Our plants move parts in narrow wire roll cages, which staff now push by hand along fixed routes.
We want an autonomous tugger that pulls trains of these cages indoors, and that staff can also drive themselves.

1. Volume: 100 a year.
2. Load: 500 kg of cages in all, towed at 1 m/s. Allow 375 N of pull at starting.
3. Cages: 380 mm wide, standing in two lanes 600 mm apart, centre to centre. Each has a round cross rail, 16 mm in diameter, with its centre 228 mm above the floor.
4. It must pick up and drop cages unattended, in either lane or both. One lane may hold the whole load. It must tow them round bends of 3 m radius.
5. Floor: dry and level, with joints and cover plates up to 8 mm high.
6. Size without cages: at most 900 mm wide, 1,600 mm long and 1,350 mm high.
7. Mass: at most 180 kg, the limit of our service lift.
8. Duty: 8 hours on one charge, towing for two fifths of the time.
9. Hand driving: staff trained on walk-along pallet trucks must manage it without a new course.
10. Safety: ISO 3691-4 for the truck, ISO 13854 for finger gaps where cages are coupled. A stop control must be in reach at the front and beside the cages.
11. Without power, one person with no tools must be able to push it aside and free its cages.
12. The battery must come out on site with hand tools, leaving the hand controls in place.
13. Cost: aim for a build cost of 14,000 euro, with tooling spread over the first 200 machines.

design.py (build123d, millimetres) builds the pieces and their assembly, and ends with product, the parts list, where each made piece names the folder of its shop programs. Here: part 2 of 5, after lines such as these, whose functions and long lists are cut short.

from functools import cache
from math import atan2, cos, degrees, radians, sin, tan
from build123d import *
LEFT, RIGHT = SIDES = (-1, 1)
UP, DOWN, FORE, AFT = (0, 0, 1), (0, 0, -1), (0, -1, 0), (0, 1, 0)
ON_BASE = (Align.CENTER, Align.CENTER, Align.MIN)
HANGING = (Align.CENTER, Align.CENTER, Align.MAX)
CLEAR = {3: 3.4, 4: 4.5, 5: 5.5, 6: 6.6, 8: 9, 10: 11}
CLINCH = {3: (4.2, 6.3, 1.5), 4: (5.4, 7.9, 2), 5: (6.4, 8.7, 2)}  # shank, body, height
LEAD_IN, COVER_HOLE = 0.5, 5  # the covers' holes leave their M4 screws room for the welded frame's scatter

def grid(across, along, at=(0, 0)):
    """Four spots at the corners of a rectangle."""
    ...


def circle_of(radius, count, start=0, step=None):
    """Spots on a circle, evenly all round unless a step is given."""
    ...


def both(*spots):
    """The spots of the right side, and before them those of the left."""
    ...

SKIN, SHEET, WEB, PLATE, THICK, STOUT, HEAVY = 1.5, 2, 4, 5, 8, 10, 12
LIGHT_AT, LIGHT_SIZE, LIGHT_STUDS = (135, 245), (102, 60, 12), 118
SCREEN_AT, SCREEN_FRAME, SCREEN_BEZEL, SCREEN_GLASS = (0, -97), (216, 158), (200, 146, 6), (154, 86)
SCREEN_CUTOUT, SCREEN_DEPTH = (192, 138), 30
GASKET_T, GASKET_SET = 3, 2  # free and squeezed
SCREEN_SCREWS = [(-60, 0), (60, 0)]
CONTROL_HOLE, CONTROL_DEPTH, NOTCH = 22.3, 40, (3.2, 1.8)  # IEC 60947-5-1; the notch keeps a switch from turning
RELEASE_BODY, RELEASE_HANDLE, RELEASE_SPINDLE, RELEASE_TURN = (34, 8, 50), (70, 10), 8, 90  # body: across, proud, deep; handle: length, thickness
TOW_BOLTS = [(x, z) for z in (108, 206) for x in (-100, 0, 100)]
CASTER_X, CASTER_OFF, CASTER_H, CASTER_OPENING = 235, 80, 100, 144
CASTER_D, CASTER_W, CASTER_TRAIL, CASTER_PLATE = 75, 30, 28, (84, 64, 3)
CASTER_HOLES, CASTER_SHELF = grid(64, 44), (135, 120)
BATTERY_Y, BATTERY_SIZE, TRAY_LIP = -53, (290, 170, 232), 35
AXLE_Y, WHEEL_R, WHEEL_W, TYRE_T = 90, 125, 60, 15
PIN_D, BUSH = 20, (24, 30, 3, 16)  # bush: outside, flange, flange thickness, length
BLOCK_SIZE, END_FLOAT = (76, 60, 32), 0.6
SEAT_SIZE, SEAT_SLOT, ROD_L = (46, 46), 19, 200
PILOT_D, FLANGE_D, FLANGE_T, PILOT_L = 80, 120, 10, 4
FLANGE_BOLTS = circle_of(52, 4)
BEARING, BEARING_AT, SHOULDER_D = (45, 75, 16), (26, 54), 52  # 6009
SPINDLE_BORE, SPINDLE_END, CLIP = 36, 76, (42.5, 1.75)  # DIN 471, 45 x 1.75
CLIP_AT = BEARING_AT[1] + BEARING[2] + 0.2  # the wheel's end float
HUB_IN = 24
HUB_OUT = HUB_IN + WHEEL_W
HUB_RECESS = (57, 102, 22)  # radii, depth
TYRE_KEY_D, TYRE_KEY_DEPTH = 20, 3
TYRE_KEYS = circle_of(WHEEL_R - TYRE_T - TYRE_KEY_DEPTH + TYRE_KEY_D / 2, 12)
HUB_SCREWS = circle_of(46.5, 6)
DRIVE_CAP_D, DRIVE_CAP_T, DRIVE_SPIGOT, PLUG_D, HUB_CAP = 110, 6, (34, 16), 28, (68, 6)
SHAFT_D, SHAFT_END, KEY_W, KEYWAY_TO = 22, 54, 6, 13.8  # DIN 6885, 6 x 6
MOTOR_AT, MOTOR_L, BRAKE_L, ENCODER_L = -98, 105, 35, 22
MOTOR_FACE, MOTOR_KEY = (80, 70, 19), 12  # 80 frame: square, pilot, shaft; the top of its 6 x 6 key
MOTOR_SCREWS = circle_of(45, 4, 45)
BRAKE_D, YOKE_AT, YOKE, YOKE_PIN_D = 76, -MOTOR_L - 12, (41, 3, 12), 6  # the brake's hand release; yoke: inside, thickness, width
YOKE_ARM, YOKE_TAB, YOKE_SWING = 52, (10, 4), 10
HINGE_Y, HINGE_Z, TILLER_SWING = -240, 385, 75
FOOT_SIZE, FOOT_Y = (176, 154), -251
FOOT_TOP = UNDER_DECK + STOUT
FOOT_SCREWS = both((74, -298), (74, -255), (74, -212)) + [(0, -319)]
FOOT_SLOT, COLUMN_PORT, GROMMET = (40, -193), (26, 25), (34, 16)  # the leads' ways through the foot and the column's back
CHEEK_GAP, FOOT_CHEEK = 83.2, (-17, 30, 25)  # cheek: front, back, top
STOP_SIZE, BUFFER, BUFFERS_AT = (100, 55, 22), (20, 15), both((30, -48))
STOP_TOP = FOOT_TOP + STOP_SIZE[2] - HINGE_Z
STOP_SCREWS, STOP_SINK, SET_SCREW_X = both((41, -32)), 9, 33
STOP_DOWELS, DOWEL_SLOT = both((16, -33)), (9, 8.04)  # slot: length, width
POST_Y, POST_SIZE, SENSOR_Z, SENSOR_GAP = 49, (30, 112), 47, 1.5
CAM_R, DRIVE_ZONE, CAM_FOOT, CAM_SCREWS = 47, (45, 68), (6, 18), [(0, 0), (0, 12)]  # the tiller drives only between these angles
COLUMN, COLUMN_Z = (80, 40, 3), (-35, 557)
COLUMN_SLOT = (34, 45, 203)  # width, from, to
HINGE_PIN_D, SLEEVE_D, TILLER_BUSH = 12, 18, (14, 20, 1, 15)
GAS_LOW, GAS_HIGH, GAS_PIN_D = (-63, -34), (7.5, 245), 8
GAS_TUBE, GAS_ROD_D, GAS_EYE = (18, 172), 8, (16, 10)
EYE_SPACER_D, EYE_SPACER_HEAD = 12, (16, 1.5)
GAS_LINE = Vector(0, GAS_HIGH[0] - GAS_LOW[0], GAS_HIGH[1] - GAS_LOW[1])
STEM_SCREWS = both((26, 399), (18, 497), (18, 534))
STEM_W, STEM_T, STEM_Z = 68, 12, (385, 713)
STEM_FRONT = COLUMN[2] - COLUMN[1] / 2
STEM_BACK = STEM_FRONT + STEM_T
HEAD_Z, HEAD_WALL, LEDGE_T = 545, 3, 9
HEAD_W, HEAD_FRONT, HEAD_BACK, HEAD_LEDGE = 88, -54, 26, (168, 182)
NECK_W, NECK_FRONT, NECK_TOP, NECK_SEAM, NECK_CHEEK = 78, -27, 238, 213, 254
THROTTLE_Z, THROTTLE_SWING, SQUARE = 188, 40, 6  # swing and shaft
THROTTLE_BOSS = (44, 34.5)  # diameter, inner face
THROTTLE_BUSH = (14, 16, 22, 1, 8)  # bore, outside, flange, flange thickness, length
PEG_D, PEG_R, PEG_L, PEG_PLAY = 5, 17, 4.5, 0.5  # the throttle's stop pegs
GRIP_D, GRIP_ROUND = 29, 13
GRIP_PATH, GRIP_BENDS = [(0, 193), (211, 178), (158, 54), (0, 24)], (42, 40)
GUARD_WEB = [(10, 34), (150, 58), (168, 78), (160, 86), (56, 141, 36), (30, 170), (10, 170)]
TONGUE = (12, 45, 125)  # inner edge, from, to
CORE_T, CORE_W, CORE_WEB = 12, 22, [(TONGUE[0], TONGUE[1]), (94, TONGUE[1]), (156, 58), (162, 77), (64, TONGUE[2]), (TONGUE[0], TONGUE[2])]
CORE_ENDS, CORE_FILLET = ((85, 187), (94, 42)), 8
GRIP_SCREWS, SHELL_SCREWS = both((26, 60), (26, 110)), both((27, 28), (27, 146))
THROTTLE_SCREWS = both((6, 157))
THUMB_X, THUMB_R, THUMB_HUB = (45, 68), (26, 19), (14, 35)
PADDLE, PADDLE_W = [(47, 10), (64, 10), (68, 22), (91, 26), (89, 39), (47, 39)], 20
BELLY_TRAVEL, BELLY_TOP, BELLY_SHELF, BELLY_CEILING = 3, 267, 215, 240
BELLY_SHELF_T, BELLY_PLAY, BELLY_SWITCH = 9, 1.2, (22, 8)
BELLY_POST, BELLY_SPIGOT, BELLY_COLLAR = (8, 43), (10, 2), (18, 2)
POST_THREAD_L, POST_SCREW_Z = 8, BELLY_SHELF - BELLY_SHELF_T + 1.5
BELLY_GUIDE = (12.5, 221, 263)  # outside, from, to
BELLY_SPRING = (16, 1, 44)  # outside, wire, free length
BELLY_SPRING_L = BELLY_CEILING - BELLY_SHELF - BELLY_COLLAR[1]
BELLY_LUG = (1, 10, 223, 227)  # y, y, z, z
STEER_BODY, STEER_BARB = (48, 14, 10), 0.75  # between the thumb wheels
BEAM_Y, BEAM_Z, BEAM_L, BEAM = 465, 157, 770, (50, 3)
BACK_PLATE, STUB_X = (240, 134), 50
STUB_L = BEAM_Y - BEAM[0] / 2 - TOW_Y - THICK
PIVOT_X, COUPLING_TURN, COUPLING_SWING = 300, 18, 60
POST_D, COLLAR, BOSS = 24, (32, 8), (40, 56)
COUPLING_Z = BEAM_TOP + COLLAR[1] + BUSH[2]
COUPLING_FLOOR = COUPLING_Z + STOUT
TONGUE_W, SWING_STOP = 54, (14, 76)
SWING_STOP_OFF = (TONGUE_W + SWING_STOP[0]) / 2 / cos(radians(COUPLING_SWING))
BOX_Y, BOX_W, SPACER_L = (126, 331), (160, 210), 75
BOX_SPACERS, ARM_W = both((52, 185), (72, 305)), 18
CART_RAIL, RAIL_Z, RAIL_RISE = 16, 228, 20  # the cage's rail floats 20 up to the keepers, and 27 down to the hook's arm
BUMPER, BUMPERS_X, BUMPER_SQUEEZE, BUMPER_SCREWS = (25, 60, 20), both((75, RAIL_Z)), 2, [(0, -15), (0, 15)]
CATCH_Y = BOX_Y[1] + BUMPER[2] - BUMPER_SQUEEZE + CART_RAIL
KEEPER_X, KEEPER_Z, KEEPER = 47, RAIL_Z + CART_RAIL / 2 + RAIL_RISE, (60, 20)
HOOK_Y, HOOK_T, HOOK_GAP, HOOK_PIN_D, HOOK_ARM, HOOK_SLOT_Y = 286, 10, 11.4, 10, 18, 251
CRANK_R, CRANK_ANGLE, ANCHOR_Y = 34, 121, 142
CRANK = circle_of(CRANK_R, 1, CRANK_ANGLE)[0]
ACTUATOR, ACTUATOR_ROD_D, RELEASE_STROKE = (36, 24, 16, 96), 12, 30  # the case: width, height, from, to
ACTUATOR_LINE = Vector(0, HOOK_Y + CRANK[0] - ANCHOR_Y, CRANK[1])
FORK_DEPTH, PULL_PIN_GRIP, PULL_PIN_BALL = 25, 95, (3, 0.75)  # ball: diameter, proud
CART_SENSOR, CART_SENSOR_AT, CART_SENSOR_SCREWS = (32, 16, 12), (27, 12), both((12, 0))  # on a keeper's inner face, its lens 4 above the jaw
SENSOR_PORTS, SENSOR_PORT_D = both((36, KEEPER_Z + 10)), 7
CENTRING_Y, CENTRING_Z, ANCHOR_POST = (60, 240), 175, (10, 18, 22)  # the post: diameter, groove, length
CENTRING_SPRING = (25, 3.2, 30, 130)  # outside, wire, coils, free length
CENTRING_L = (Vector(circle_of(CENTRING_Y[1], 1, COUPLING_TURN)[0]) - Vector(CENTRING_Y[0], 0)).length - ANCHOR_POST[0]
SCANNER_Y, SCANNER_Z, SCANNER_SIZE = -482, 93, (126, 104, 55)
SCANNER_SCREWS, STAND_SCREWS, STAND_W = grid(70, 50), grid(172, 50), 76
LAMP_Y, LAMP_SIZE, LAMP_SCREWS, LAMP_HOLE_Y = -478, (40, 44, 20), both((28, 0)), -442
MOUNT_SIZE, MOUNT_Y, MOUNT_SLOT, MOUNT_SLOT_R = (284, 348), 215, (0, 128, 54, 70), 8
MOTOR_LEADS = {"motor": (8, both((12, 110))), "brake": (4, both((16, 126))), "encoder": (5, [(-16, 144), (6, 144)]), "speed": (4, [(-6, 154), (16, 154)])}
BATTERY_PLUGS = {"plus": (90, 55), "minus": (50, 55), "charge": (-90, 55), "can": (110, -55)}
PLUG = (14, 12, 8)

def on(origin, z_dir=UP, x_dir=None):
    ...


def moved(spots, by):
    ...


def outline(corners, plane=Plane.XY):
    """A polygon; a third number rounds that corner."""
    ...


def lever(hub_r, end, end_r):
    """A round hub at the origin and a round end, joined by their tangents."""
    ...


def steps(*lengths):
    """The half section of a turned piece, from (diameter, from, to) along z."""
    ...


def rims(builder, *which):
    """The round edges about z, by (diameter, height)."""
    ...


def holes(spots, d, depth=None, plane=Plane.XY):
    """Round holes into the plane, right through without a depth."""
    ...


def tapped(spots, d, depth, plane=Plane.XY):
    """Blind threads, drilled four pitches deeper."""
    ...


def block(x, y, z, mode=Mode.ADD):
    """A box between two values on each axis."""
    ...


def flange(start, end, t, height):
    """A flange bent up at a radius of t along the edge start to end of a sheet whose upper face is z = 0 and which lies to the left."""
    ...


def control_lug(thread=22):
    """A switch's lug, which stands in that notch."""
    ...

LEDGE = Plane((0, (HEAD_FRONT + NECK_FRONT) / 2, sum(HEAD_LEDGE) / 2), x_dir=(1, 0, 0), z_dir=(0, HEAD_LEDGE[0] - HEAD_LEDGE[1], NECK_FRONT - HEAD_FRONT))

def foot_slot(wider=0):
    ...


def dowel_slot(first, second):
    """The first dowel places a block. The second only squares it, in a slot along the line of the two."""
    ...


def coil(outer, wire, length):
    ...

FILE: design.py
@cache
def make_spindle():
    start, seat = HEAVY - PILOT_L, BEARING[0] - 0.02  # g6: the inner rings stand still under the load, and slide on
    with BuildPart() as part:
        revolve(steps((PILOT_D - 0.04, start, HEAVY), (FLANGE_D, HEAVY, HEAVY + FLANGE_T), (SHOULDER_D, HEAVY + FLANGE_T, BEARING_AT[0]),
                      (seat, BEARING_AT[0], CLIP_AT), (CLIP[0], CLIP_AT, CLIP_AT + 1.85), (seat, CLIP_AT + 1.85, SPINDLE_END)))
        Hole(SPINDLE_BORE / 2)
        chamfer(rims(part, (PILOT_D - 0.04, start), (seat, SPINDLE_END), (FLANGE_D, HEAVY), (FLANGE_D, HEAVY + FLANGE_T), (SPINDLE_BORE, SPINDLE_END)), LEAD_IN)
        holes(FLANGE_BOLTS, 8)
    return part.part


@cache
def make_wheel_hub():
    rim_d, seat = 2 * (WHEEL_R - TYRE_T), BEARING[1] - 0.03  # N7
    with BuildPart() as part:
        revolve(steps((rim_d, HUB_IN, HUB_OUT)))
        revolve(steps((seat, HUB_IN, BEARING_AT[0] + BEARING[2]), (68, HUB_IN, HUB_OUT), (seat, BEARING_AT[1], HUB_OUT)), mode=Mode.SUBTRACT)
        chamfer(rims(part, (seat, HUB_IN), (seat, HUB_OUT)), 1)
        with BuildSketch(Plane.XY.offset(HUB_IN), Plane.XY.offset(HUB_OUT - HUB_RECESS[2])):
            Circle(HUB_RECESS[1])
            Circle(HUB_RECESS[0], mode=Mode.SUBTRACT)
        extrude(amount=HUB_RECESS[2], mode=Mode.SUBTRACT)
        tapped(HUB_SCREWS, 6, 13, Plane.XY.offset(HUB_OUT))
        for top in (HUB_IN + HUB_RECESS[2], HUB_OUT):  # notches from both faces key the tyre against turning and against sliding off
            holes(TYRE_KEYS, TYRE_KEY_D, HUB_RECESS[2], Plane.XY.offset(top))
    return part.part


@cache
def make_tyre():
    with BuildPart() as part:
        revolve(steps((2 * WHEEL_R, HUB_IN, HUB_OUT)))
        fillet(rims(part, (2 * WHEEL_R, HUB_IN), (2 * WHEEL_R, HUB_OUT)), 6)
        Hole(WHEEL_R - TYRE_T - TYRE_KEY_DEPTH - 1)
        add(make_wheel_hub(), mode=Mode.SUBTRACT)
    return part.part


@cache
def make_drive_cap():
    """Reaches through the spindle, and takes the torque from the gearbox's shaft to the hub."""
    face, pilot, bore = HUB_OUT + DRIVE_CAP_T, BEARING[1] - 0.2, SHAFT_D + 0.02
    with BuildPart() as part:
        revolve(steps((*DRIVE_SPIGOT, HUB_OUT - 5), (pilot, HUB_OUT - 5, HUB_OUT), (DRIVE_CAP_D, HUB_OUT, face)))
        revolve(steps((bore, DRIVE_SPIGOT[1], face), (PLUG_D, SHAFT_END + 2, face)), mode=Mode.SUBTRACT)
        chamfer(rims(part, DRIVE_SPIGOT, (pilot, HUB_OUT - 5), (DRIVE_CAP_D, face), (bore, DRIVE_SPIGOT[1]), (PLUG_D, face)), LEAD_IN)
        block((0, KEYWAY_TO), (-KEY_W / 2, KEY_W / 2), (DRIVE_SPIGOT[1], SHAFT_END + 2), Mode.SUBTRACT)
        holes(HUB_SCREWS, CLEAR[6])
    return part.part


@cache
def make_hub_cap():
    with BuildPart() as part:
        revolve(steps((PLUG_D + 0.07, -10, 0), (HUB_CAP[0], 0, HUB_CAP[1])))
        chamfer(rims(part, HUB_CAP), 3)
        chamfer(rims(part, (PLUG_D + 0.07, -10)), 1)
    return part.part


# Tiller

def make_foot_plate():
    with BuildPart() as part:
        with BuildSketch():
            with Locations((0, FOOT_Y)):
                RectangleRounded(*FOOT_SIZE, 5)
            add(foot_slot(), mode=Mode.SUBTRACT)
        extrude(amount=STOUT)
        holes(FOOT_SCREWS, CLEAR[6])
        holes(moved(STOP_SCREWS, (0, HINGE_Y)), 6)
        holes(moved(STOP_DOWELS, (0, HINGE_Y)), 8)
    return part.part


@cache
def make_foot_cheek():
    front, back, top = FOOT_CHEEK
    with BuildPart() as part:
        extrude(outline([(front, FOOT_TOP - HINGE_Z), (back, FOOT_TOP - HINGE_Z), (-front, top, 12), (front, top, 12)]), THICK / 2, both=True)
        Hole(HINGE_PIN_D / 2)
    return part.part


def make_switch_post():
    with BuildPart() as part:
        extrude(outline([(-POST_SIZE[0] / 2, 0), (POST_SIZE[0] / 2, 0), (POST_SIZE[0] / 2, POST_SIZE[1], 8), (-POST_SIZE[0] / 2, POST_SIZE[1], 8)]), THICK)
        holes([(0, HINGE_Z - FOOT_TOP + z) for z in (0, SENSOR_Z)], 12)
    return part.part


def zone_cam_blank():
    """On the column's back, about the hinge. Its arc lies before the zone sensor only while the tiller is in its driving zone."""
    back, (first, last) = COLUMN[1] / 2, DRIVE_ZONE
    start, middle, end = circle_of(CAM_R, 3, -first, (first - last) / 2)
    tail = COLUMN_Z[0] - 0.5
    with BuildPart() as part:
        with BuildSketch():
            with BuildLine():
                ThreePointArc(start, middle, end)
                Polyline(end, (end[0], tail), (back, tail), (back, CAM_FOOT[1]), (back + CAM_FOOT[0], CAM_FOOT[1]), (back + CAM_FOOT[0], -6), start)
            make_face()
        extrude(amount=HEAVY / 2, both=True)
    return part.part


def make_zone_cam():
    with BuildPart() as part:
        add(zone_cam_blank())
        holes([(z, x) for x, z in CAM_SCREWS], CLEAR[4], plane=Plane.YZ)
    return part.part


STOP_BACK = -COLUMN[1] / 2
STOP_FRONT = STOP_BACK - STOP_SIZE[1]
EYE_SLOT = (GAS_EYE[1] + 0.6, GAS_LOW[0] + 9)  # width, centre of its round end


def make_stop_block():
    top = Plane.XY.offset(STOP_TOP)
    with BuildPart() as part:
        block((-STOP_SIZE[0] / 2, STOP_SIZE[0] / 2), (STOP_FRONT, STOP_BACK), (STOP_TOP - STOP_SIZE[2], STOP_TOP))
        with BuildSketch(top):
            with Locations((0, EYE_SLOT[1] - 20)):
                SlotCenterToCenter(40, EYE_SLOT[0], rotation=90)
            add(dowel_slot(*STOP_DOWELS))
        extrude(amount=-STOP_SIZE[2], mode=Mode.SUBTRACT)
        holes([GAS_LOW], GAS_PIN_D, plane=Plane.YZ)
        holes(STOP_DOWELS[:1], 8)
        holes(STOP_SCREWS, CLEAR[6])
        holes(STOP_SCREWS, 11, STOP_SINK, top)
        tapped(BUFFERS_AT, 6, 12, top)
        holes(both((SET_SCREW_X, GAS_LOW[1])), 5, GAS_LOW[0] - STOP_FRONT, Plane.XZ.offset(-STOP_FRONT))
    return part.part


def make_column():
    width, depth, wall_t = COLUMN
    front, back = Plane.XZ.offset(depth / 2), Plane.XZ.offset(wall_t - depth / 2)
    with BuildPart() as part:
        with BuildSketch(Plane.XY.offset(COLUMN_Z[0])):
            RectangleRounded(width, depth, wall_t)
            Rectangle(width - 2 * wall_t, depth - 2 * wall_t, mode=Mode.SUBTRACT)
        extrude(amount=COLUMN_Z[1] - COLUMN_Z[0])
        with BuildSketch(front):
            with Locations((0, (COLUMN_SLOT[1] + COLUMN_SLOT[2]) / 2)):
                SlotOverall(COLUMN_SLOT[2] - COLUMN_SLOT[1], COLUMN_SLOT[0], rotation=90)
        extrude(amount=-wall_t, mode=Mode.SUBTRACT)
        holes(STEM_SCREWS, CLEAR[4], wall_t, front)
        with BuildSketch(back):
            with Locations(COLUMN_PORT):
                SlotOverall(*GROMMET, rotation=90)
        extrude(amount=-wall_t, mode=Mode.SUBTRACT)
        holes(CAM_SCREWS, 4, wall_t, back)
        holes([(0, 0)], SLEEVE_D, plane=Plane.YZ)
        holes([GAS_HIGH], EYE_SPACER_D, plane=Plane.YZ)
        chamfer([e for e in part.edges().filter_by(GeomType.CIRCLE) if abs(e.arc_center.X) > width / 2 - 0.1], LEAD_IN)
    return part.part


def make_hinge_sleeve():
    half, outside = COLUMN[0] / 2, SLEEVE_D + 0.04
    with BuildPart() as part:
        revolve(steps((outside, -half, half)))
        chamfer(rims(part, (outside, -half), (outside, half)), 0.3)
        Hole(TILLER_BUSH[0] / 2)
        chamfer(rims(part, (TILLER_BUSH[0], -half), (TILLER_BUSH[0], half)), LEAD_IN)
    return part.part


E_CLIP = {8: (6, 12, 0.7), 10: (8, 16, 1), 12: (9, 18.5, 1.1)}  # DIN 6799 by shaft: groove, outside, thickness
GROOVE_W = {8: 0.8, 10: 1.1, 12: 1.15}
CENTRE_HOLE = 2.2  # depth, in slender pins


def clevis_pin(d, grip):
    """A headed pin with a groove for an E-clip; z = 0 is under its head."""
    groove, shank, end = grip + GROOVE_W[d], d - 0.06, grip + 4
    with BuildPart() as part:
        revolve(steps((d + 6, 0, 3), (shank, -grip, 0), (E_CLIP[d][0], -groove, -grip), (shank, -end, -groove)))
        chamfer(rims(part, (d + 6, 3), (shank, -end)), LEAD_IN)
        if grip > 4 * d:
            with Locations((0, 0, -end)):
                Cone(CENTRE_HOLE * tan(radians(30)), 0, CENTRE_HOLE, align=ON_BASE, mode=Mode.SUBTRACT)
    return part.part


HINGE_GRIP, GAS_GRIP, HOOK_GRIP = CHEEK_GAP + 2 * THICK + 1, COLUMN[0] + 2 * EYE_SPACER_HEAD[1] + 0.8, HOOK_GAP + 2 * PLATE + 0.5


def make_hinge_pin():
    return clevis_pin(HINGE_PIN_D, HINGE_GRIP)


def make_gas_pin():
    return clevis_pin(GAS_PIN_D, GAS_GRIP)


EYE_SPACER_L = (COLUMN[0] - GAS_EYE[1]) / 2 - 0.5


@cache
def make_eye_spacer():
    """Goes in from outside, up to its head, and leads the pin to the gas spring's eye."""
    shank, bore = EYE_SPACER_D - 0.05, GAS_PIN_D + 0.1
    with BuildPart() as part:
        revolve(steps((shank, -EYE_SPACER_L, 0), (EYE_SPACER_HEAD[0], 0, EYE_SPACER_HEAD[1])))
        Hole(bore / 2)
        chamfer(rims(part, (shank, -EYE_SPACER_L), (bore, -EYE_SPACER_L), (bore, EYE_SPACER_HEAD[1])), LEAD_IN)
    return part.part


def make_stem():
    with BuildPart() as part:
        with BuildSketch():
            with Locations((0, sum(STEM_Z) / 2)):
                RectangleRounded(STEM_W, STEM_Z[1] - STEM_Z[0], 4)
            with Locations((0, 445)):
                SlotOverall(70, 36, rotation=90, mode=Mode.SUBTRACT)
        extrude(amount=STEM_T)
        holes(STEM_SCREWS, 4)
        holes(moved(GRIP_SCREWS, (0, HEAD_Z)), 6)
        holes(moved(SHELL_SCREWS, (0, HEAD_Z)), CLEAR[4])
        holes(moved(THROTTLE_SCREWS, (0, HEAD_Z)), 3)
    return part.part


def head_form(inset, ledge_inset):
    """The head's housing, or with an inset the room in it."""
    front, back, top = HEAD_FRONT + inset, HEAD_BACK - inset, NECK_TOP + inset
    with BuildPart() as part:
        with BuildSketch():
            with Locations((0, (front + back) / 2)):
                RectangleRounded(HEAD_W - 2 * inset, back - front, 7 - inset)
        extrude(amount=top)
        profile = [(back + 1, inset), (back + 1, HEAD_LEDGE[1] - ledge_inset), (NECK_FRONT, HEAD_LEDGE[1] - ledge_inset), (HEAD_FRONT, HEAD_LEDGE[0] - ledge_inset), (HEAD_FRONT - 1, HEAD_LEDGE[0] - ledge_inset), (front - 1, inset, 26 - inset)]
        extrude(outline(profile, Plane.YZ), HEAD_W, both=True, mode=Mode.INTERSECT)
        with BuildSketch(Plane.XY.offset(HEAD_LEDGE[0] - 20)):
            with Locations((0, (NECK_FRONT + HEAD_BACK) / 2)):
                RectangleRounded(NECK_W - 2 * inset, HEAD_BACK - NECK_FRONT - 2 * inset, 7 - inset)
        extrude(amount=top - HEAD_LEDGE[0] + 20)
    return part.part


@cache
def head_shell():
    """The two halves shut on the throttle's bushes, and the ends of an arc in each boss stop its pegs."""
    _, bush_d, flange_d, flange_t, bush_l = THROTTLE_BUSH
    side, middle, depth = HEAD_W / 2, (NECK_FRONT + HEAD_BACK) / 2, HEAD_BACK - NECK_FRONT
    sweep = THROTTLE_SWING - degrees(PEG_PLAY / PEG_R)
    with BuildPart() as part:
        add(head_form(0, 0))
        add(head_form(HEAD_WALL, LEDGE_T), mode=Mode.SUBTRACT)
        with BuildSketch(Plane.XY.offset(NECK_SEAM)):
            with Locations((0, middle)):
                Rectangle(HEAD_W, depth + 2)
                RectangleRounded(NECK_W - 1.6, depth - 1.6, 6.2, mode=Mode.SUBTRACT)
        extrude(amount=1.2, mode=Mode.SUBTRACT)
        for s in SIDES:
            cheek_at = Plane.YZ.offset(s * (NECK_W - HEAD_WALL) / 2)
            extrude(outline([(NECK_FRONT + 7, NECK_TOP), (HEAD_BACK - 7, NECK_TOP), (HEAD_BACK - 7, NECK_CHEEK, 12), (NECK_FRONT + 7, NECK_CHEEK, 12)], cheek_at), HEAD_WALL / 2, both=True)
            face = Plane((s * side, 0, THROTTLE_Z), x_dir=DOWN, z_dir=(s, 0, 0))
            with BuildSketch(face):
                Circle(THROTTLE_BOSS[0] / 2)
            extrude(amount=THROTTLE_BOSS[1] - side)
            with BuildSketch(face):
                with BuildLine():
                    way = CenterArc((0, 0), PEG_R, -sweep, 2 * sweep)
                SlotArc(way, PEG_D + 2 * PEG_PLAY)
            extrude(amount=-PEG_L, mode=Mode.SUBTRACT)
            holes([(0, 0)], flange_d + 0.4, flange_t + 0.2, face.offset(flange_t + 0.1 - bush_l))
        holes([(0, THROTTLE_Z)], bush_d, plane=Plane.YZ)
        Box(COLUMN[0] + 1, COLUMN[1] + 1, 4 * HEAD_WALL, mode=Mode.SUBTRACT)
        block((-HEAD_W, HEAD_W), (STEM_BACK - 0.5, STEM_BACK + CORE_T + 0.5), (TONGUE[1] - 0.5, TONGUE[2] + 0.5), Mode.SUBTRACT)
    return part.part

def make_front_shell():
    inner, shelf = NECK_W / 2 - HEAD_WALL, (BELLY_SHELF - BELLY_SHELF_T, BELLY_SHELF)
    with BuildPart() as part:
        add(head_shell())
        split(bisect_by=Plane.XZ)
        with BuildSketch(Plane.XZ.offset(-STEM_FRONT)):
            with Locations(*SHELL_SCREWS):
                Circle(6)
        extrude(amount=STEM_FRONT - HEAD_FRONT - 2)
        holes([(-x, z) for x, z in SHELL_SCREWS], 5, 11, Plane((0, STEM_FRONT, 0), x_dir=(-1, 0, 0), z_dir=AFT))
        block((-inner - 1, inner + 1), (NECK_FRONT + 2, 0), shelf)
        block((0.5 - THROTTLE_BOSS[1], THROTTLE_BOSS[1] - 0.5), (0, HEAD_BACK - 6), shelf)
        for d, depth, top in ((BELLY_SPIGOT[0] + 0.3, BELLY_SPIGOT[1] + 0.3, BELLY_SHELF), (CLEAR[5], BELLY_SHELF_T, BELLY_SHELF), (10.5, POST_SCREW_Z - shelf[0], POST_SCREW_Z)):
            holes([(0, 0)], d, depth, Plane.XY.offset(top))
        holes([BELLY_SWITCH], 12.4, BELLY_SHELF_T, Plane.XY.offset(BELLY_SHELF))
        holes([BELLY_SWITCH], 18, 2.5, Plane.XY.offset(shelf[0] + 2.5))
        holes([(0, 0)], 16.4, 14, LEDGE)
    return part.part


def make_back_shell():
    back = Plane((0, HEAD_BACK, 0), x_dir=(-1, 0, 0), z_dir=AFT)
    with BuildPart() as part:
        add(head_shell())
        split(bisect_by=Plane.XZ, keep=Keep.BOTTOM)
        with BuildSketch(back.offset(-1)):
            with Locations(*SHELL_SCREWS):
                Circle(6)
        extrude(amount=STEM_BACK - HEAD_BACK + 1)
        holes(SHELL_SCREWS, CLEAR[4], plane=back)
        holes(SHELL_SCREWS, 8.4, HEAD_BACK, back)
        block((-NECK_W, NECK_W), (-1, BELLY_LUG[1] + BELLY_PLAY), (BELLY_LUG[2] - BELLY_TRAVEL - 0.5, BELLY_LUG[3]), Mode.SUBTRACT)
        with Locations((0, HEAD_BACK, THROTTLE_Z)):
            Box(STEER_BODY[0] + 0.3, 4 * HEAD_WALL, STEER_BODY[1] + 0.3, mode=Mode.SUBTRACT)
    return part.part


@cache
def make_grip_core():
    with BuildPart() as part:
        with BuildSketch(Plane.XZ) as core:
            with BuildLine():
                FilletPolyline(CORE_ENDS[0], *GRIP_PATH[1:3], CORE_ENDS[1], radius=GRIP_BENDS)
                offset(amount=CORE_W / 2)
            make_face()
            add(outline(CORE_WEB))
            fillet(core.vertices().sort_by_distance(CORE_WEB[3])[0], CORE_FILLET)
            with Locations((82, 84)):
                Circle(16, mode=Mode.SUBTRACT)  # the rubber keys through here
        extrude(amount=CORE_T / 2, both=True)
        holes(GRIP_SCREWS[2:], CLEAR[6], plane=Plane.XZ)
    return part.part


@cache
def make_grip():
    """A loop whose lower leg flows into a web."""
    root, reach = HEAD_W / 2 + 0.4, 20
    with BuildPart() as part:
        with BuildSketch(Plane.XZ) as loop:
            with BuildLine():
                FilletPolyline(*GRIP_PATH, radius=GRIP_BENDS)
                offset(amount=GRIP_D / 2)
            make_face()
            add(outline(GUARD_WEB))
            Rectangle(2 * reach, 4 * THROTTLE_Z, mode=Mode.SUBTRACT)
            fillet(loop.vertices().sort_by_distance(GUARD_WEB[3])[0], 3)
        extrude(amount=GRIP_D / 2, both=True)
        fillet([edge for edge in part.edges().filter_by(Plane.XZ) if edge.center().X > reach + 1], GRIP_ROUND)
        block((0, root), (-GRIP_D, GRIP_D), (0, 2 * THROTTLE_Z), Mode.SUBTRACT)
        block((0, THUMB_X[1] + 1), (-GRIP_D, GRIP_D), (THROTTLE_Z - 20, THROTTLE_Z + 25), Mode.SUBTRACT)
        add(make_grip_core(), mode=Mode.SUBTRACT)
    return part.part


THUMB_SET_X, THUMB_INSERT = 52, 19


@cache
def make_thumb_wheel():
    hub_r = THUMB_HUB[0] / 2 - 0.1
    with BuildPart() as part:
        with BuildPart():
            extrude(outline([(x, z, 5) for x, z in PADDLE], Plane.XZ), PADDLE_W / 2, both=True)
            fillet(edges().filter_by(Plane.XZ), 3)
        revolve(outline([(THUMB_HUB[1], 0), (THUMB_X[1], 0), (THUMB_X[1], THUMB_R[1], 4), (THUMB_X[0] + 6, THUMB_R[0], 6), (THUMB_X[0], THUMB_R[0], 2), (THUMB_X[0], hub_r), (THUMB_HUB[1], hub_r)]), Axis.X)
        with Locations(on((THUMB_X[0], 0, -PEG_R), (-1, 0, 0))):
            Cylinder(PEG_D / 2, PEG_L, align=ON_BASE)
        block((0, THUMB_X[1] - 5), (-SQUARE / 2 - 0.15, SQUARE / 2 + 0.15), (-SQUARE / 2 - 0.3, SQUARE / 2), Mode.SUBTRACT)
        for d, depth in ((CLEAR[4], THUMB_R[0]), (5, THUMB_R[0] - THUMB_INSERT + 8.5), (7, THUMB_R[0] - THUMB_INSERT)):
            holes([(THUMB_SET_X, 0)], d, depth, Plane((0, 0, -THUMB_R[0]), x_dir=(1, 0, 0), z_dir=DOWN))
    return part.part


SQUARE_L = 2 * (THUMB_X[1] - 6)


def make_throttle_shaft():
    with BuildPart() as part:
        Box(SQUARE_L, SQUARE, SQUARE)
    return part.part


def make_belly_button():
    """Slides on a post in its middle. The guide reaches nearly to its top, so that a push at the edge or aslant doesn't cock it, and the skirt runs free of the neck."""
    depth, middle, rim = HEAD_BACK - NECK_FRONT, (HEAD_BACK + NECK_FRONT) / 2, NECK_TOP + BELLY_TRAVEL
    skirt = [size - 2 * (HEAD_WALL + BELLY_PLAY) for size in (NECK_W, depth)]
    (guide_d, low, high), bore = BELLY_GUIDE, BELLY_POST[0] + 0.3
    with BuildPart() as part:
        for z, less, r in ((rim, 0, 5), (rim + 10, 1, 9), (rim + 19, 7, 14), (BELLY_TOP - 2, 18, 13), (BELLY_TOP, 32, 7)):
            with BuildSketch(Plane.XY.offset(z)):
                with Locations((0, middle)):
                    RectangleRounded(skirt[0] + 0.8 - less, depth - less, r)
        loft()
        with BuildSketch(Plane.XY.offset(BELLY_LUG[2] - 3)):
            with Locations((0, middle)):
                RectangleRounded(*skirt, 4)
        extrude(amount=rim - BELLY_LUG[2] + 3)
        block((-NECK_W / 2 + 0.5, NECK_W / 2 - 0.5), BELLY_LUG[:2], BELLY_LUG[2:])
        with BuildSketch(Plane.XY.offset(BELLY_CEILING)):
            with Locations((0, middle)):
                RectangleRounded(skirt[0] - 5, skirt[1] - 5, 2)
        extrude(amount=-25, mode=Mode.SUBTRACT)
        revolve(steps((guide_d, low, BELLY_CEILING)))
        holes([(0, 0)], bore, high - low, Plane.XY.offset(high))
        chamfer(rims(part, (bore, low)), LEAD_IN)
    return part.part


def make_belly_post():
    """A screw from below draws its collar down on the front shell's shelf."""
    (spigot_d, spigot_l), (d, top) = BELLY_SPIGOT, BELLY_POST
    with BuildPart() as part:
        revolve(steps((spigot_d, -spigot_l, 0), (BELLY_COLLAR[0], 0, BELLY_COLLAR[1]), (d, BELLY_COLLAR[1], top)))
        chamfer(rims(part, (spigot_d, -spigot_l), (d, top)), LEAD_IN)
        tapped([(0, 0)], 5, POST_THREAD_L, Plane((0, 0, -spigot_l), z_dir=DOWN))
    return part.part


def make_belly_spring():
    return coil(*BELLY_SPRING[:2], BELLY_SPRING_L)


# Hitch

def make_back_plate():
    with BuildPart() as part:
        with BuildSketch():
            with Locations((0, BEAM_Z)):
                RectangleRounded(*BACK_PLATE, 8)
        extrude(amount=THICK)
        holes(TOW_BOLTS, CLEAR[10])
        holes(both((STUB_X, BEAM_Z)), 10)  # vents of the stubs
    return part.part


def square_tube(length):
    size, wall_t = BEAM
    with BuildPart() as part:
        with BuildSketch(Plane.YZ):
            RectangleRounded(size, size, wall_t)
            Rectangle(size - 2 * wall_t, size - 2 * wall_t, mode=Mode.SUBTRACT)
        extrude(amount=length / 2, both=True)
    return part.part


SWING_STOPS = both((PIVOT_X - SWING_STOP_OFF, 0), (PIVOT_X + SWING_STOP_OFF, 0))


def make_tow_beam():
    with BuildPart() as part:
        add(square_tube(BEAM_L))
        holes(both((PIVOT_X, 0)), POST_D + 0.25)
        holes(SWING_STOPS, SWING_STOP[0] + 0.25)
    return part.part


@cache
def make_beam_stub():
    return square_tube(STUB_L)


POST_TOP = COLLAR[1] + BOSS[1] + 2 * BUSH[2] + END_FLOAT
POST_FOOT = -BEAM[0] - 5


@cache
def make_pivot_post():
    with BuildPart() as part:
        revolve(steps((POST_D, POST_FOOT, 0), (COLLAR[0], 0, COLLAR[1]), (PIN_D - 0.06, COLLAR[1], POST_TOP)))
        chamfer(rims(part, (POST_D, POST_FOOT), (PIN_D - 0.06, POST_TOP)), 1)
        tapped([(0, 0)], 8, 16, Plane.XY.offset(POST_TOP))
    return part.part


@cache
def make_swing_stop():
    with BuildPart() as part:
        Cylinder(SWING_STOP[0] / 2, SWING_STOP[1], align=ON_BASE)
    return part.part


@cache
def make_centring_lug():
    half, reach = 18, CENTRING_Y[0] - BEAM[0] / 2
    with BuildPart() as part:
        extrude(outline([(-half, -reach), (half, -reach), (10, 11, 9), (-10, 11, 9)]), -THICK)
        holes([(0, 0)], 8)
    return part.part


@cache
def make_centring_spring():
    return coil(*CENTRING_SPRING[:2], CENTRING_L)


@cache
def make_coupling_floor():
    """A tongue with two cross arms for the cover; the hook passes through a slot in its end."""
    back, half, ((arm_x, arm_y), (_, rear_y)) = BOX_Y[1] - PLATE, TONGUE_W / 2, BOX_SPACERS[2:]
    tip, edge = arm_x + ARM_W / 2, BOX_W[1] / 2 - 14
    right = [(half, 0), (half, arm_y - ARM_W / 2, 5), (tip, arm_y - ARM_W / 2, 6), (tip, arm_y + ARM_W / 2, 6), (half, arm_y + ARM_W / 2, 5), (half, rear_y - ARM_W / 2, 20), (edge, rear_y - ARM_W / 2, 10), (edge, back)]
    with BuildPart() as part:
        with BuildSketch():
            Circle(half)
            add(outline(right + [(-c[0], *c[1:]) for c in right[::-1]]))
            with Locations((0, back)):
                SlotOverall(2 * (back - HOOK_SLOT_Y), HOOK_GAP, rotation=90, mode=Mode.SUBTRACT)
        extrude(amount=STOUT)
        holes([(0, 0)], BOSS[0] + 0.3)
        holes(BOX_SPACERS, 5)
        holes([(0, CENTRING_Y[1])], 8)
    return part.part


@cache
def make_coupling_boss():
    with BuildPart() as part:
        revolve(steps((BOSS[0], 0, BOSS[1])))
        Hole(BUSH[0] / 2)
        chamfer(rims(part, (BOSS[0], BOSS[1]), (BUSH[0], 0), (BUSH[0], BOSS[1])), 1)
    return part.part


@cache
def make_hook_cheek():
    """One pair carries the hook, and one the actuator."""
    foot = COUPLING_FLOOR - RAIL_Z
    with BuildPart() as part:
        extrude(outline([(-17, foot), (17, foot), (11, 12, 10), (-11, 12, 10)]), PLATE / 2, both=True)
        Hole(HOOK_PIN_D / 2)
    return part.part


BUMPER_HOLES = [spot for at in BUMPERS_X for spot in moved(BUMPER_SCREWS, at)]


@cache
def make_buffer_plate():
    with BuildPart() as part:
        with BuildSketch():
            with Locations((0, COUPLING_Z)):
                RectangleRounded(BOX_W[1] - 8, STOUT + SPACER_L - 2, 3, align=(Align.CENTER, Align.MIN))
        extrude(amount=PLATE)
        holes(BUMPER_HOLES, CLEAR[6])
        holes(SENSOR_PORTS, SENSOR_PORT_D)
    return part.part


@cache
def make_keeper():
    """The upper jaw. The hook's tip rises between a pair of them, which shuts the rail in on all sides; each stands over a finger's 25 from the hook (ISO 13854)."""
    length, height = KEEPER
    with BuildPart() as part:
        extrude(outline([(0, 0), (length - 14, 0, 10), (length, 5, 2), (length, 10, 2), (length - 14, height, 10), (0, height)]), PLATE / 2, both=True)
        holes(moved(CART_SENSOR_SCREWS, CART_SENSOR_AT), CLEAR[3])
    return part.part


@cache
def make_hook():
    """About its pin, which is level with the rail, so that the pull doesn't open it. It rises behind the rail and draws it into the bumpers; its arm is the lower jaw.
    The stroke turns it 53 down, which takes its tip under the lowest rail."""
    catch, arm, keeper = CATCH_Y - HOOK_Y, COUPLING_Z - RAIL_Z, KEEPER_Z - RAIL_Z
    hub_r, under = 14, arm - HOOK_ARM
    tooth = [(catch, arm, 4), (catch, keeper - 4, 20), (catch + 6, keeper + 9, 2), (catch + 11, keeper + 9, 2), (catch + HOOK_ARM + 2, under, 16)]
    with BuildPart() as part:
        with BuildSketch():
            add(lever(hub_r, CRANK, HOOK_PIN_D))
            add(outline([(-hub_r, 0), (14, under, 16), *tooth[::-1], (32, arm, 6), (hub_r, 0)]))
        extrude(amount=HOOK_T / 2, both=True)
        holes([(0, 0), CRANK], HOOK_PIN_D + 0.2)
    return part.part


@cache
def make_hook_pin():
    return clevis_pin(HOOK_PIN_D, HOOK_GRIP)


@cache
def make_coupling_cover():
    """Lies on its back: z = 0 is the inside of its top."""
    bend, depth = 2 * SKIN, COUPLING_FLOOR + SPACER_L - COUPLING_Z
    front, back = (BOX_W[0] / 2 - bend, BOX_Y[0] + bend), (BOX_W[1] / 2 - bend, BOX_Y[1])
    corners = [(-front[0], front[1]), front, back, (-back[0], back[1])]
    with BuildPart() as part:
        extrude(outline(corners), -SKIN)
        for start, end in ((corners[0], corners[1]), (corners[1], corners[2]), (corners[3], corners[0])):
            relief = (Vector(end) - Vector(start)).normalized() * SKIN
            flange(Vector(start) + relief, Vector(end) - relief, SKIN, depth)
        block((-TONGUE_W / 2 - 4, TONGUE_W / 2 + 4), (0, BOX_Y[0] + bend), (depth - 44, depth), Mode.SUBTRACT)
        holes(BOX_SPACERS, CLEAR[5])
        along = (Vector(corners[3]) - Vector(corners[0])).normalized()
        skirt = Plane(corners[0], x_dir=-along, z_dir=(-along.Y, along.X, 0)).offset(bend)
        holes([((skirt.origin.Y - ANCHOR_Y) / along.Y, COUPLING_FLOOR + SPACER_L - RAIL_Z)], HOOK_PIN_D + 2, SKIN, skirt)
    return part.part


# Standard parts

@cache
def make_cap_screw(d, length):
    head, key = {3: (5.5, 2.5), 4: (7, 3), 5: (8.5, 4), 6: (10, 5), 8: (13, 6), 10: (16, 8)}[d]
    with BuildPart() as part:
        revolve(steps((d, -length, 0), (head, 0, d)))
        with BuildSketch(Plane.XY.offset(d)):
            RegularPolygon(key / 2, 6, major_radius=False)
        extrude(amount=-0.55 * d, mode=Mode.SUBTRACT)
    return part.part


@cache
def make_button_screw(d, length):
    head, height, key = {3: (5.7, 1.65, 2), 4: (7.6, 2.2, 2.5), 5: (9.5, 2.75, 3), 6: (10.5, 3.3, 4)}[d]
    with BuildPart() as part:
        revolve(outline([(0, -length), (d / 2, -length), (d / 2, 0), (head / 2, 0), (head / 2, 0.15 * height), (0.45 * head, 0.4 * height), (0.6 * key, height), (0, height)], Plane.XZ))
        with BuildSketch(Plane.XY.offset(height)):
            RegularPolygon(key / 2, 6, major_radius=False)
        extrude(amount=-0.6 * height, mode=Mode.SUBTRACT)
    return part.part


@cache
def make_set_screw(d, length):
    with BuildPart() as part:
        Cylinder(d / 2, length, align=HANGING)
        with BuildSketch():
            RegularPolygon(d / 4, 6, major_radius=False)
        extrude(amount=-0.6 * d, mode=Mode.SUBTRACT)
    return part.part


@cache
def make_nut(d, flats, height, insert=0):
    with BuildPart() as part:
        with BuildSketch():
            RegularPolygon(flats / 2, 6, major_radius=False)
        extrude(amount=height)
        if insert:
            revolve(steps((flats - 1, height, height + insert)))
        Hole(d / 2)
    return part.part


@cache
def make_spring_rod():
    with BuildPart() as part:
        with BuildSketch():
            RegularPolygon(8, 6, major_radius=False)
        extrude(amount=6.4)
        Cylinder(5, ROD_L, align=HANGING)
    return part.part


@cache
def make_round(*lengths, bore=0):
    """A bought part that is round: dowel, stud, bush, ring, insert, buffer."""
    with BuildPart() as part:
        revolve(steps(*lengths))
        if bore:
            revolve(steps(*[(bore, start, end) for _, start, end in lengths]), mode=Mode.SUBTRACT)
    return part.part


def make_clinch_nut(d):
    shank, body, height = CLINCH[d]
    return make_round((shank, -0.9, 0), (body, 0, height), bore=d)


def make_bush(bore, outside, flange_d, flange_t, length):
    return make_round((outside, flange_t - length, 0), (flange_d, 0, flange_t), bore=bore)


@cache
def make_clip(groove, outside, thickness, mouth):
    with BuildPart() as part:
        revolve(steps((outside, 0, thickness)))
        Hole(groove / 2)
        block((0, outside), (-mouth / 2, mouth / 2), (0, thickness), Mode.SUBTRACT)
    return part.part


def make_e_clip(shaft):
    return make_clip(*E_CLIP[shaft], 0.85 * E_CLIP[shaft][0])


@cache
def make_spacer(d, flats, length, stud):
    with BuildPart() as part:
        with BuildSketch():
            RegularPolygon(flats / 2, 6, major_radius=False)
        extrude(amount=length)
        Cylinder(d / 2, stud, align=HANGING)
        holes([(0, 0)], d, 2.4 * d, Plane.XY.offset(length))
    return part.part


@cache
def make_grommet(length, width, wall_t):
    with BuildPart() as part:
        for grow, start, end in ((6, 0, 2), (0, -wall_t, 0), (3, -wall_t - 2, -wall_t)):
            with BuildSketch(Plane.XY.offset(start)):
                SlotOverall(length + grow, width + grow)
                SlotOverall(length - 4, width - 4, mode=Mode.SUBTRACT)
            extrude(amount=end - start)
    return part.part


def make_cable_entry():
    """Slit to each hole, so that it goes over leads that have their plugs on."""
    x, y, width, length = MOUNT_SLOT
    with BuildPart() as part:
        for grow, start, end in ((6, 0, 8), (0, -SHEET, 0), (3, -SHEET - 2, -SHEET)):
            with BuildSketch(Plane((x, y, start))):
                RectangleRounded(width + grow, length + grow, MOUNT_SLOT_R + grow / 2)
            extrude(amount=end - start)
        for d, spots in MOTOR_LEADS.values():
            holes(spots, d)
    return part.part


@cache
def make_rivet(d, grip):
    head_r, height = 0.875 * d, 0.6 * d
    dome_r = (head_r ** 2 + height ** 2) / (2 * height)
    with BuildPart() as part:
        with BuildSketch(Plane.XZ):
            with BuildLine():
                RadiusArc((0, height), (head_r, 0), dome_r)
                Polyline((head_r, 0), (d / 2, 0), (d / 2, -grip), (head_r, -grip))
                RadiusArc((head_r, -grip), (0, -grip - height), dome_r)
                Line((0, -grip - height), (0, height))
            make_face()
        revolve()
    return part.part


@cache
def make_pull_pin():
    """A ball-lock pin; z = 0 is under its knob. Drawn out, it frees the actuator's tail, and the hook falls open by its own weight."""
    (ball_d, proud), r = PULL_PIN_BALL, HOOK_PIN_D / 2
    with BuildPart() as part:
        revolve(steps((HOOK_PIN_D - 0.06, -PULL_PIN_GRIP - 10, 0), (18, 0, 4), (13, 4, 16), (26, 16, 23), (9, 23, 27)))
        chamfer(rims(part, (HOOK_PIN_D - 0.06, -PULL_PIN_GRIP - 10), (26, 16), (26, 23)), 1)
        with Locations(*[(0, s * (r + proud - ball_d / 2), -PULL_PIN_GRIP - ball_d / 2) for s in SIDES]):
            Sphere(ball_d / 2)
    return part.part


@cache
def make_beam_cap():
    inside = BEAM[0] - 2 * BEAM[1]
    with BuildPart() as part:
        with BuildSketch():
            RectangleRounded(BEAM[0], BEAM[0], BEAM[1])
        extrude(amount=5)
        fillet(part.edges().group_by(Axis.Z)[-1], 2.5)
        holes([(0, 0)], 10, 1, Plane.XY.offset(5))
        Box(inside, inside, 9.5, align=HANGING)
        Box(inside - 4, inside - 4, 9.5, align=HANGING, mode=Mode.SUBTRACT)
    return part.part


@cache
def make_spring_anchor():
    d, groove, length = ANCHOR_POST
    with BuildPart() as part:
        with BuildSketch():
            RegularPolygon(6.5, 6, major_radius=False)
        extrude(amount=4)
        revolve(steps((8, -THICK, 0), (d, 0, groove - 1.5), (d - 3, 0, length), (d, groove + 1.5, length)))
    return part.part


@cache
def make_rail_bumper():
    width, height, proud = BUMPER
    with BuildPart() as part:
        extrude(outline([(-width / 2, 0), (width / 2, 0), (width / 2, proud, 10), (-width / 2, proud, 10)], Plane.XZ), height / 2, both=True)
        holes(BUMPER_SCREWS, 6, 8, Plane.XY.offset(8))
    return part.part


# Bought units

@cache
def make_caster_plate():
    with BuildPart() as part:
        with BuildSketch():
            RectangleRounded(*CASTER_PLATE[:2], 6)
        extrude(amount=-CASTER_PLATE[2])
        revolve(steps((50, -8, -CASTER_PLATE[2]), (14, -16, -8)))
        holes(CASTER_HOLES, CLEAR[6])
    return part.part


CASTER_AXLE = (CASTER_TRAIL, CASTER_D / 2 - CASTER_H)


@cache
def make_caster_fork():
    gap = CASTER_W / 2 + 0.2
    with BuildPart() as part:
        revolve(steps((52, -18, -8.1)))
        Hole(7.05)
        for s in SIDES:
            leg = outline([(-18, -17), (18, -17), (CASTER_AXLE[0] + 16, CASTER_AXLE[1] - 10, 8), (CASTER_AXLE[0] - 8, CASTER_AXLE[1] - 10, 8)], Plane.YZ.offset(s * (gap + 1.5)))
            extrude(leg, 1.5, both=True)
        with Locations((0, *CASTER_AXLE)):
            Cylinder(5, 2 * gap + 14, rotation=(0, 90, 0))
    return part.part


@cache
def make_caster_wheel():
    with BuildPart() as part:
        Cylinder(CASTER_D / 2, CASTER_W)
        fillet(part.edges().filter_by(GeomType.CIRCLE), 4)
        Hole(5.05)
    return part.part


@cache
def make_gearbox():
    square, pilot, _ = MOTOR_FACE
    with BuildPart() as part:
        revolve(steps((90, MOTOR_AT + 26, -FLANGE_T), (FLANGE_D, -FLANGE_T, 0), (PILOT_D - 0.04, 0, PILOT_L)))
        with BuildSketch(Plane.XY.offset(MOTOR_AT)):
            RectangleRounded(square, square, 6)
        extrude(amount=26)
        revolve(steps((pilot, MOTOR_AT, MOTOR_AT + 3.5), (30.1, MOTOR_AT, -49), (70.1, -49.1, -19.9), (30.1, -20, PILOT_L)), mode=Mode.SUBTRACT)
        holes(FLANGE_BOLTS, CLEAR[8], FLANGE_T)
        holes(MOTOR_SCREWS, 5, 14, Plane((0, 0, MOTOR_AT), x_dir=(1, 0, 0), z_dir=DOWN))
    return part.part


@cache
def make_gearbox_input():
    with BuildPart() as part:
        revolve(steps((30, MOTOR_AT + 4, MOTOR_AT + 40), (12, MOTOR_AT + 40, -30)))
        revolve(steps((MOTOR_FACE[2], MOTOR_AT, MOTOR_AT + 36)), mode=Mode.SUBTRACT)
        block((0, MOTOR_KEY + 0.3), (-KEY_W / 2, KEY_W / 2), (MOTOR_AT, MOTOR_AT + 36), Mode.SUBTRACT)
    return part.part


@cache
def make_gearbox_output():
    with BuildPart() as part:
        revolve(steps((70, -49, -20), (30, -20, PILOT_L + 1), (SHAFT_D, PILOT_L + 1, SHAFT_END)))
        revolve(steps((12.2, -49, -29.9)), mode=Mode.SUBTRACT)
        block((0, KEYWAY_TO - 0.3), (-KEY_W / 2 + 0.02, KEY_W / 2 - 0.02), (SHAFT_END - 34, SHAFT_END - 2))
    return part.part


MOTOR_PLUGS = {"motor": (54, -20, -MOTOR_L + 8), "brake": (46, 2, -MOTOR_L - 25), "encoder": (38, 20, -MOTOR_L - BRAKE_L - 16), "speed": (38, 10, -MOTOR_L - BRAKE_L - 16)}  # mouths, facing inward


@cache
def make_motor():
    square, pilot, _ = MOTOR_FACE
    with BuildPart() as part:
        with BuildSketch():
            RectangleRounded(square, square, 6)
        extrude(amount=-MOTOR_L)
        with Locations(*[(x, y, -8) for x, y in grid(square - 9, square - 9)]):
            Box(21, 21, MOTOR_L, align=HANGING, mode=Mode.SUBTRACT)
        revolve(steps((pilot - 0.04, 0, 3)))
        x, y, z = MOTOR_PLUGS["motor"]
        block((square / 2 - 1, x + 8), (y - 5, y + 12), (z, z + 30))
        revolve(steps((20.1, -MOTOR_L, 3), (42, -MOTOR_L + 14.9, -14.9)), mode=Mode.SUBTRACT)
        holes(MOTOR_SCREWS, CLEAR[5], 8)
    return part.part


@cache
def make_motor_rotor():
    with BuildPart() as part:
        revolve(steps((12, -MOTOR_L - BRAKE_L - 12, -MOTOR_L), (20, -MOTOR_L, 2), (41, -MOTOR_L + 15, -15), (MOTOR_FACE[2], 2, 36)))
        block((0, MOTOR_KEY), (-KEY_W / 2 + 0.02, KEY_W / 2 - 0.02), (8, 33))
    return part.part


@cache
def make_motor_tail(d, start, length, *plugs):
    """The brake or the encoder, with its plugs."""
    with BuildPart() as part:
        revolve(steps((d, start - length, start)))
        for x, y, z in map(MOTOR_PLUGS.get, plugs):
            block((0, x + 5), (y - 5, y + 5), (z, z + 14))
        revolve(steps((12.2, -MOTOR_L - BRAKE_L - 13, 0)), mode=Mode.SUBTRACT)
    return part.part


@cache
def make_motor_brake():
    """With the pins of its release yoke, and a stop for the Bowden cable's sheath."""
    back, half = -MOTOR_L - BRAKE_L, YOKE_TAB[0] / 2
    with BuildPart() as part:
        add(make_motor_tail(BRAKE_D, -MOTOR_L, BRAKE_L, "brake"))
        with Locations(*[on((0, s * (BRAKE_D / 2 - 1), YOKE_AT), (0, s, 0)) for s in SIDES]):
            Cylinder(YOKE_PIN_D / 2, YOKE[0] + YOKE[1] - BRAKE_D / 2 + 1, align=ON_BASE)
            Cylinder(YOKE[2] / 2 - 1, YOKE[0] - BRAKE_D / 2 + 0.9, align=ON_BASE)
        block((-YOKE_ARM - half, 1 - BRAKE_D / 2), (-half, half), (back, back + YOKE_TAB[1]))
        holes([(-YOKE_ARM, 0)], 2.5)
    return part.part


@cache
def make_brake_yoke():
    """Drawn towards the motor's tail, it lifts the armature off the disc; the brake's springs return it."""
    (inside, thick, width), half = YOKE, YOKE_TAB[0] / 2
    with BuildPart() as part:
        block((-inside - thick, width / 2), (-inside - thick, inside + thick), (-width / 2, width / 2))
        block((-inside, width), (-inside, inside), (-width, width), Mode.SUBTRACT)
        block((-YOKE_ARM - half, -inside), (-half, half), (-YOKE_TAB[1] / 2, YOKE_TAB[1] / 2))
        holes([(0, 0)], YOKE_PIN_D + 0.1, plane=Plane.XZ)
    return part.part


def make_brake_release():
    across, proud, deep = RELEASE_BODY
    with BuildPart() as part:
        revolve(steps((22, -14, 0), (20, -deep, -14), (across, 0, proud)))
        holes([(0, 0)], RELEASE_SPINDLE + 0.1, deep / 2, Plane.XY.offset(proud))
        control_lug()
    return part.part


def make_release_handle():
    length, thick = RELEASE_HANDLE
    with BuildPart() as part:
        extrude(Pos(0, 0, 0.2) * lever(14, (0, length), 7), thick)
        fillet(part.edges().group_by(Axis.Z)[-1], 3)
        revolve(steps((RELEASE_SPINDLE, 0.2 - RELEASE_BODY[2] / 2, 1)))
    return part.part


def gas_eye():
    with BuildSketch(Plane.YZ) as sketch:
        Circle(GAS_EYE[0] / 2)
        Rectangle(GAS_EYE[1], 16, align=(Align.CENTER, Align.MAX))
        Circle(GAS_PIN_D / 2 + 0.05, mode=Mode.SUBTRACT)
    return sketch.sketch


def make_gas_tube():
    with BuildPart() as part:
        extrude(gas_eye(), GAS_EYE[1] / 2, both=True)
        revolve(steps((GAS_TUBE[0], -GAS_TUBE[1], -14)))
        fillet(rims(part, (GAS_TUBE[0], -GAS_TUBE[1])), 2)
        revolve(steps((GAS_ROD_D + 0.1, -GAS_TUBE[1], -20)), mode=Mode.SUBTRACT)
    return part.part


def make_gas_rod():
    with BuildPart() as part:
        extrude(gas_eye(), GAS_EYE[1] / 2, both=True)
        revolve(steps((GAS_ROD_D, -GAS_LINE.length + GAS_TUBE[1] - 45, -14)))
    return part.part


@cache
def make_hook_actuator():
    """From its eye along z."""
    width, height, start, end = ACTUATOR
    with BuildPart() as part:
        with BuildSketch(Plane.XY.offset(start)):
            RectangleRounded(width, height, 6)
        extrude(amount=end - start)
        with BuildSketch(Plane.YZ):
            Circle(9)
            Rectangle(18, start, align=(Align.CENTER, Align.MIN))
        extrude(amount=HOOK_T / 2, both=True)
        holes([(0, 0)], HOOK_PIN_D + 0.1, plane=Plane.YZ)
        holes([(0, 0)], ACTUATOR_ROD_D + 0.1, 2 * RELEASE_STROKE + 10, Plane.XY.offset(end))
    return part.part


@cache
def make_actuator_rod():
    """With a fork for the hook's crank."""
    eye, half = ACTUATOR_LINE.length, HOOK_GAP / 2
    with BuildPart() as part:
        with BuildSketch(Plane.YZ):
            with Locations((0, eye)):
                add(lever(9, (0, -FORK_DEPTH), ACTUATOR_ROD_D / 2 + 0.5))
        extrude(amount=half + PLATE, both=True)
        block((-half, half), (-9, 9), (eye - FORK_DEPTH, eye + 9), Mode.SUBTRACT)
        holes([(0, eye)], HOOK_PIN_D, plane=Plane.YZ)
        revolve(steps((ACTUATOR_ROD_D, ACTUATOR[3] - 2 * RELEASE_STROKE - 8, eye - FORK_DEPTH - 1)))
    return part.part


@cache
def make_cart_sensor():
    """Looks down through the jaw, so that the rail crosses its beam at every height of its float."""
    with BuildPart() as part:
        Box(*CART_SENSOR, align=HANGING)
        fillet(part.edges().filter_by(Axis.Z), 1.5)
        holes(CART_SENSOR_SCREWS, 3, 7)
    return part.part


def make_throttle_sensor():
    with BuildPart() as part:
        Box(22, 28, 30)
        block((-11, 11), (STEM_BACK, STEM_BACK + 3), (THROTTLE_SCREWS[0][1] - THROTTLE_Z - 6, 0))
        holes([(0, 0)], 12.1, plane=Plane.YZ)
        holes(moved(THROTTLE_SCREWS, (0, -THROTTLE_Z)), CLEAR[3], plane=Plane.XZ)
    return part.part


def make_throttle_rotor():
    with BuildPart() as part:
        Cylinder(6, 24, rotation=(0, 90, 0))
        Box(24, SQUARE + 0.06, SQUARE + 0.06, mode=Mode.SUBTRACT)
    return part.part


def make_belly_switch():
    with BuildPart() as part:
        revolve(steps((12, -BELLY_SHELF_T, 0), (16, 0, 16)))
        holes([(0, 0)], 5.1, 10, Plane.XY.offset(16))
    return part.part


def make_steering_rocker():
    half = STEER_BODY[0] / 2 - 1
    with BuildPart() as part:
        Box(STEER_BODY[0] + 4, STEER_BODY[1] + 4, 2, align=ON_BASE)
        Box(*STEER_BODY, align=HANGING)
        for s in SIDES:
            side, back = s * STEER_BODY[0] / 2, -HEAD_WALL
            extrude(outline([(side, back), (side + s * STEER_BARB, back), (side, back - 6)], Plane.XZ), 3, both=True)
        extrude(outline([(-half, 2), (half, 2), (half, 8), (0, 4), (-half, 8)], Plane.XZ), STEER_BODY[1] / 2 - 1, both=True)
    return part.part


EAR_T = 3


def boxed(unit, fins=False):
    """An electrical unit in a case with fixing ears; its plugs face up."""
    _, (width, length, height), screws, plugs = unit
    with BuildPart() as part:
        Box(width, length, height, align=ON_BASE)
        fillet(part.edges().filter_by(Axis.Z), 3)
        Box(width - 6, 2 * screws[-1][1] + 12, EAR_T, align=ON_BASE)
        if fins:
            with Locations(*[(x, 0, z) for x, _ in both((width / 2, 0)) for z in range(8, height - 3, 6)]):
                Box(8, length, 3, mode=Mode.SUBTRACT)
        with Locations(*[(x, y, height) for x, y in plugs.values()]):
            Box(*PLUG, align=ON_BASE)
        holes(screws, CLEAR[4])
    return part.part

def make_battery():
    with BuildPart() as part:
        Box(*BATTERY_SIZE, align=ON_BASE)
        fillet(part.edges(), 5)
        with Locations(*[(x, y, BATTERY_SIZE[2]) for x, y in BATTERY_PLUGS.values()]):
            Box(24, 18, PLUG[2], align=ON_BASE)
        for y in (-34, 34):  # handles
            block((-65, 65), (y - 6, y + 6), (BATTERY_SIZE[2], BATTERY_SIZE[2] + 28))
            block((-52, 52), (y - 6, y + 6), (BATTERY_SIZE[2], BATTERY_SIZE[2] + 21), Mode.SUBTRACT)
    return part.part


def make_scanner():
    width, depth, height = SCANNER_SIZE
    with BuildPart() as part:
        Box(width, depth, height, align=ON_BASE)
        fillet(part.edges().filter_by(Axis.Z), 10)
        with Locations(*[(x, depth / 2, height / 2) for x in (-25, 25)]):
            Cylinder(7, 24, rotation=(90, 0, 0))
        with Locations((0, -depth / 2, height - 6)):
            Box(60, 3, 6, mode=Mode.SUBTRACT)  # status lamps
        holes(SCANNER_SCREWS, 5, 11, Plane((0, 0, 0), x_dir=(1, 0, 0), z_dir=DOWN))
    return part.part


def make_scanner_hood():
    with BuildPart() as part:
        revolve(outline([(0, 0), (36, 0), (44, 28), (44, 36, 4), (0, 36)], Plane.XZ))
    return part.part


def make_spot_lamp():
    width, length, height = LAMP_SIZE
    with BuildPart() as part:
        Box(width, length, height, align=ON_BASE)
        Box(2 * LAMP_SCREWS[1][0] + 14, 16, EAR_T, align=ON_BASE)
        with Locations(on((0, -length / 2, height / 2), (0, -cos(radians(7)), sin(radians(7))))):
            Cylinder(8, 8)
        holes(LAMP_SCREWS, CLEAR[5])
    return part.part


@cache
def make_cheek_light():
    with BuildPart() as part:
        Box(*LIGHT_SIZE, align=ON_BASE)
        Box(LIGHT_STUDS + 10, 12, EAR_T, align=ON_BASE)
        holes(both((LIGHT_STUDS / 2, 0)), CLEAR[3])
    return part.part


def make_screen():
    width, height, thick = SCREEN_BEZEL
    with BuildPart() as part:
        with BuildSketch():
            RectangleRounded(width, height, 4)
        extrude(amount=thick)
        chamfer(part.edges().group_by(Axis.Z)[-1], 1.5)
        with Locations((0, 0, thick)):
            Box(*SCREEN_GLASS, 4, mode=Mode.SUBTRACT)
        with BuildSketch():
            RectangleRounded(SCREEN_CUTOUT[0] - 1, SCREEN_CUTOUT[1] - 1, 3)
        extrude(amount=-SCREEN_DEPTH)
        holes(SCREEN_SCREWS, 4, 10, Plane((0, 0, -SCREEN_DEPTH), x_dir=(1, 0, 0), z_dir=DOWN))
    return part.part


def make_screen_gasket():
    with BuildPart() as part:
        with BuildSketch():
            RectangleRounded(*SCREEN_BEZEL[:2], 4)
            RectangleRounded(*SCREEN_CUTOUT, 3, mode=Mode.SUBTRACT)
        extrude(amount=-GASKET_T)
    return part.part


def make_screen_glass():
    with BuildPart() as part:
        Box(*SCREEN_GLASS, 1.5, align=ON_BASE)
    return part.part


@cache
def make_control(thread, head_d, head_h, depth=CONTROL_DEPTH, handle=None):
    """A panel device: a head, a threaded barrel and, on switches, a handle and a lug against turning."""
    with BuildPart() as part:
        revolve(steps((thread, -14, 0), (thread - 2, -depth, -14), (head_d, 0, head_h)))
        fillet(rims(part, (head_d, head_h)), min(head_h / 2, 2))
        if handle:
            with BuildSketch(Plane.XY.offset(head_h)):
                SlotOverall(*handle[:2], rotation=90)
            extrude(amount=handle[2])
            control_lug(thread)
        else:
            revolve(steps((head_d - 7, head_h, head_h + 1)))
    return part.part


def make_stop_mushroom():
    with BuildPart() as part:
        revolve(outline([(0, 0), (11, 0), (11, 7), (16.5, 7), (16.5, 17, 4), (0, 21)], Plane.XZ))
    return part.part
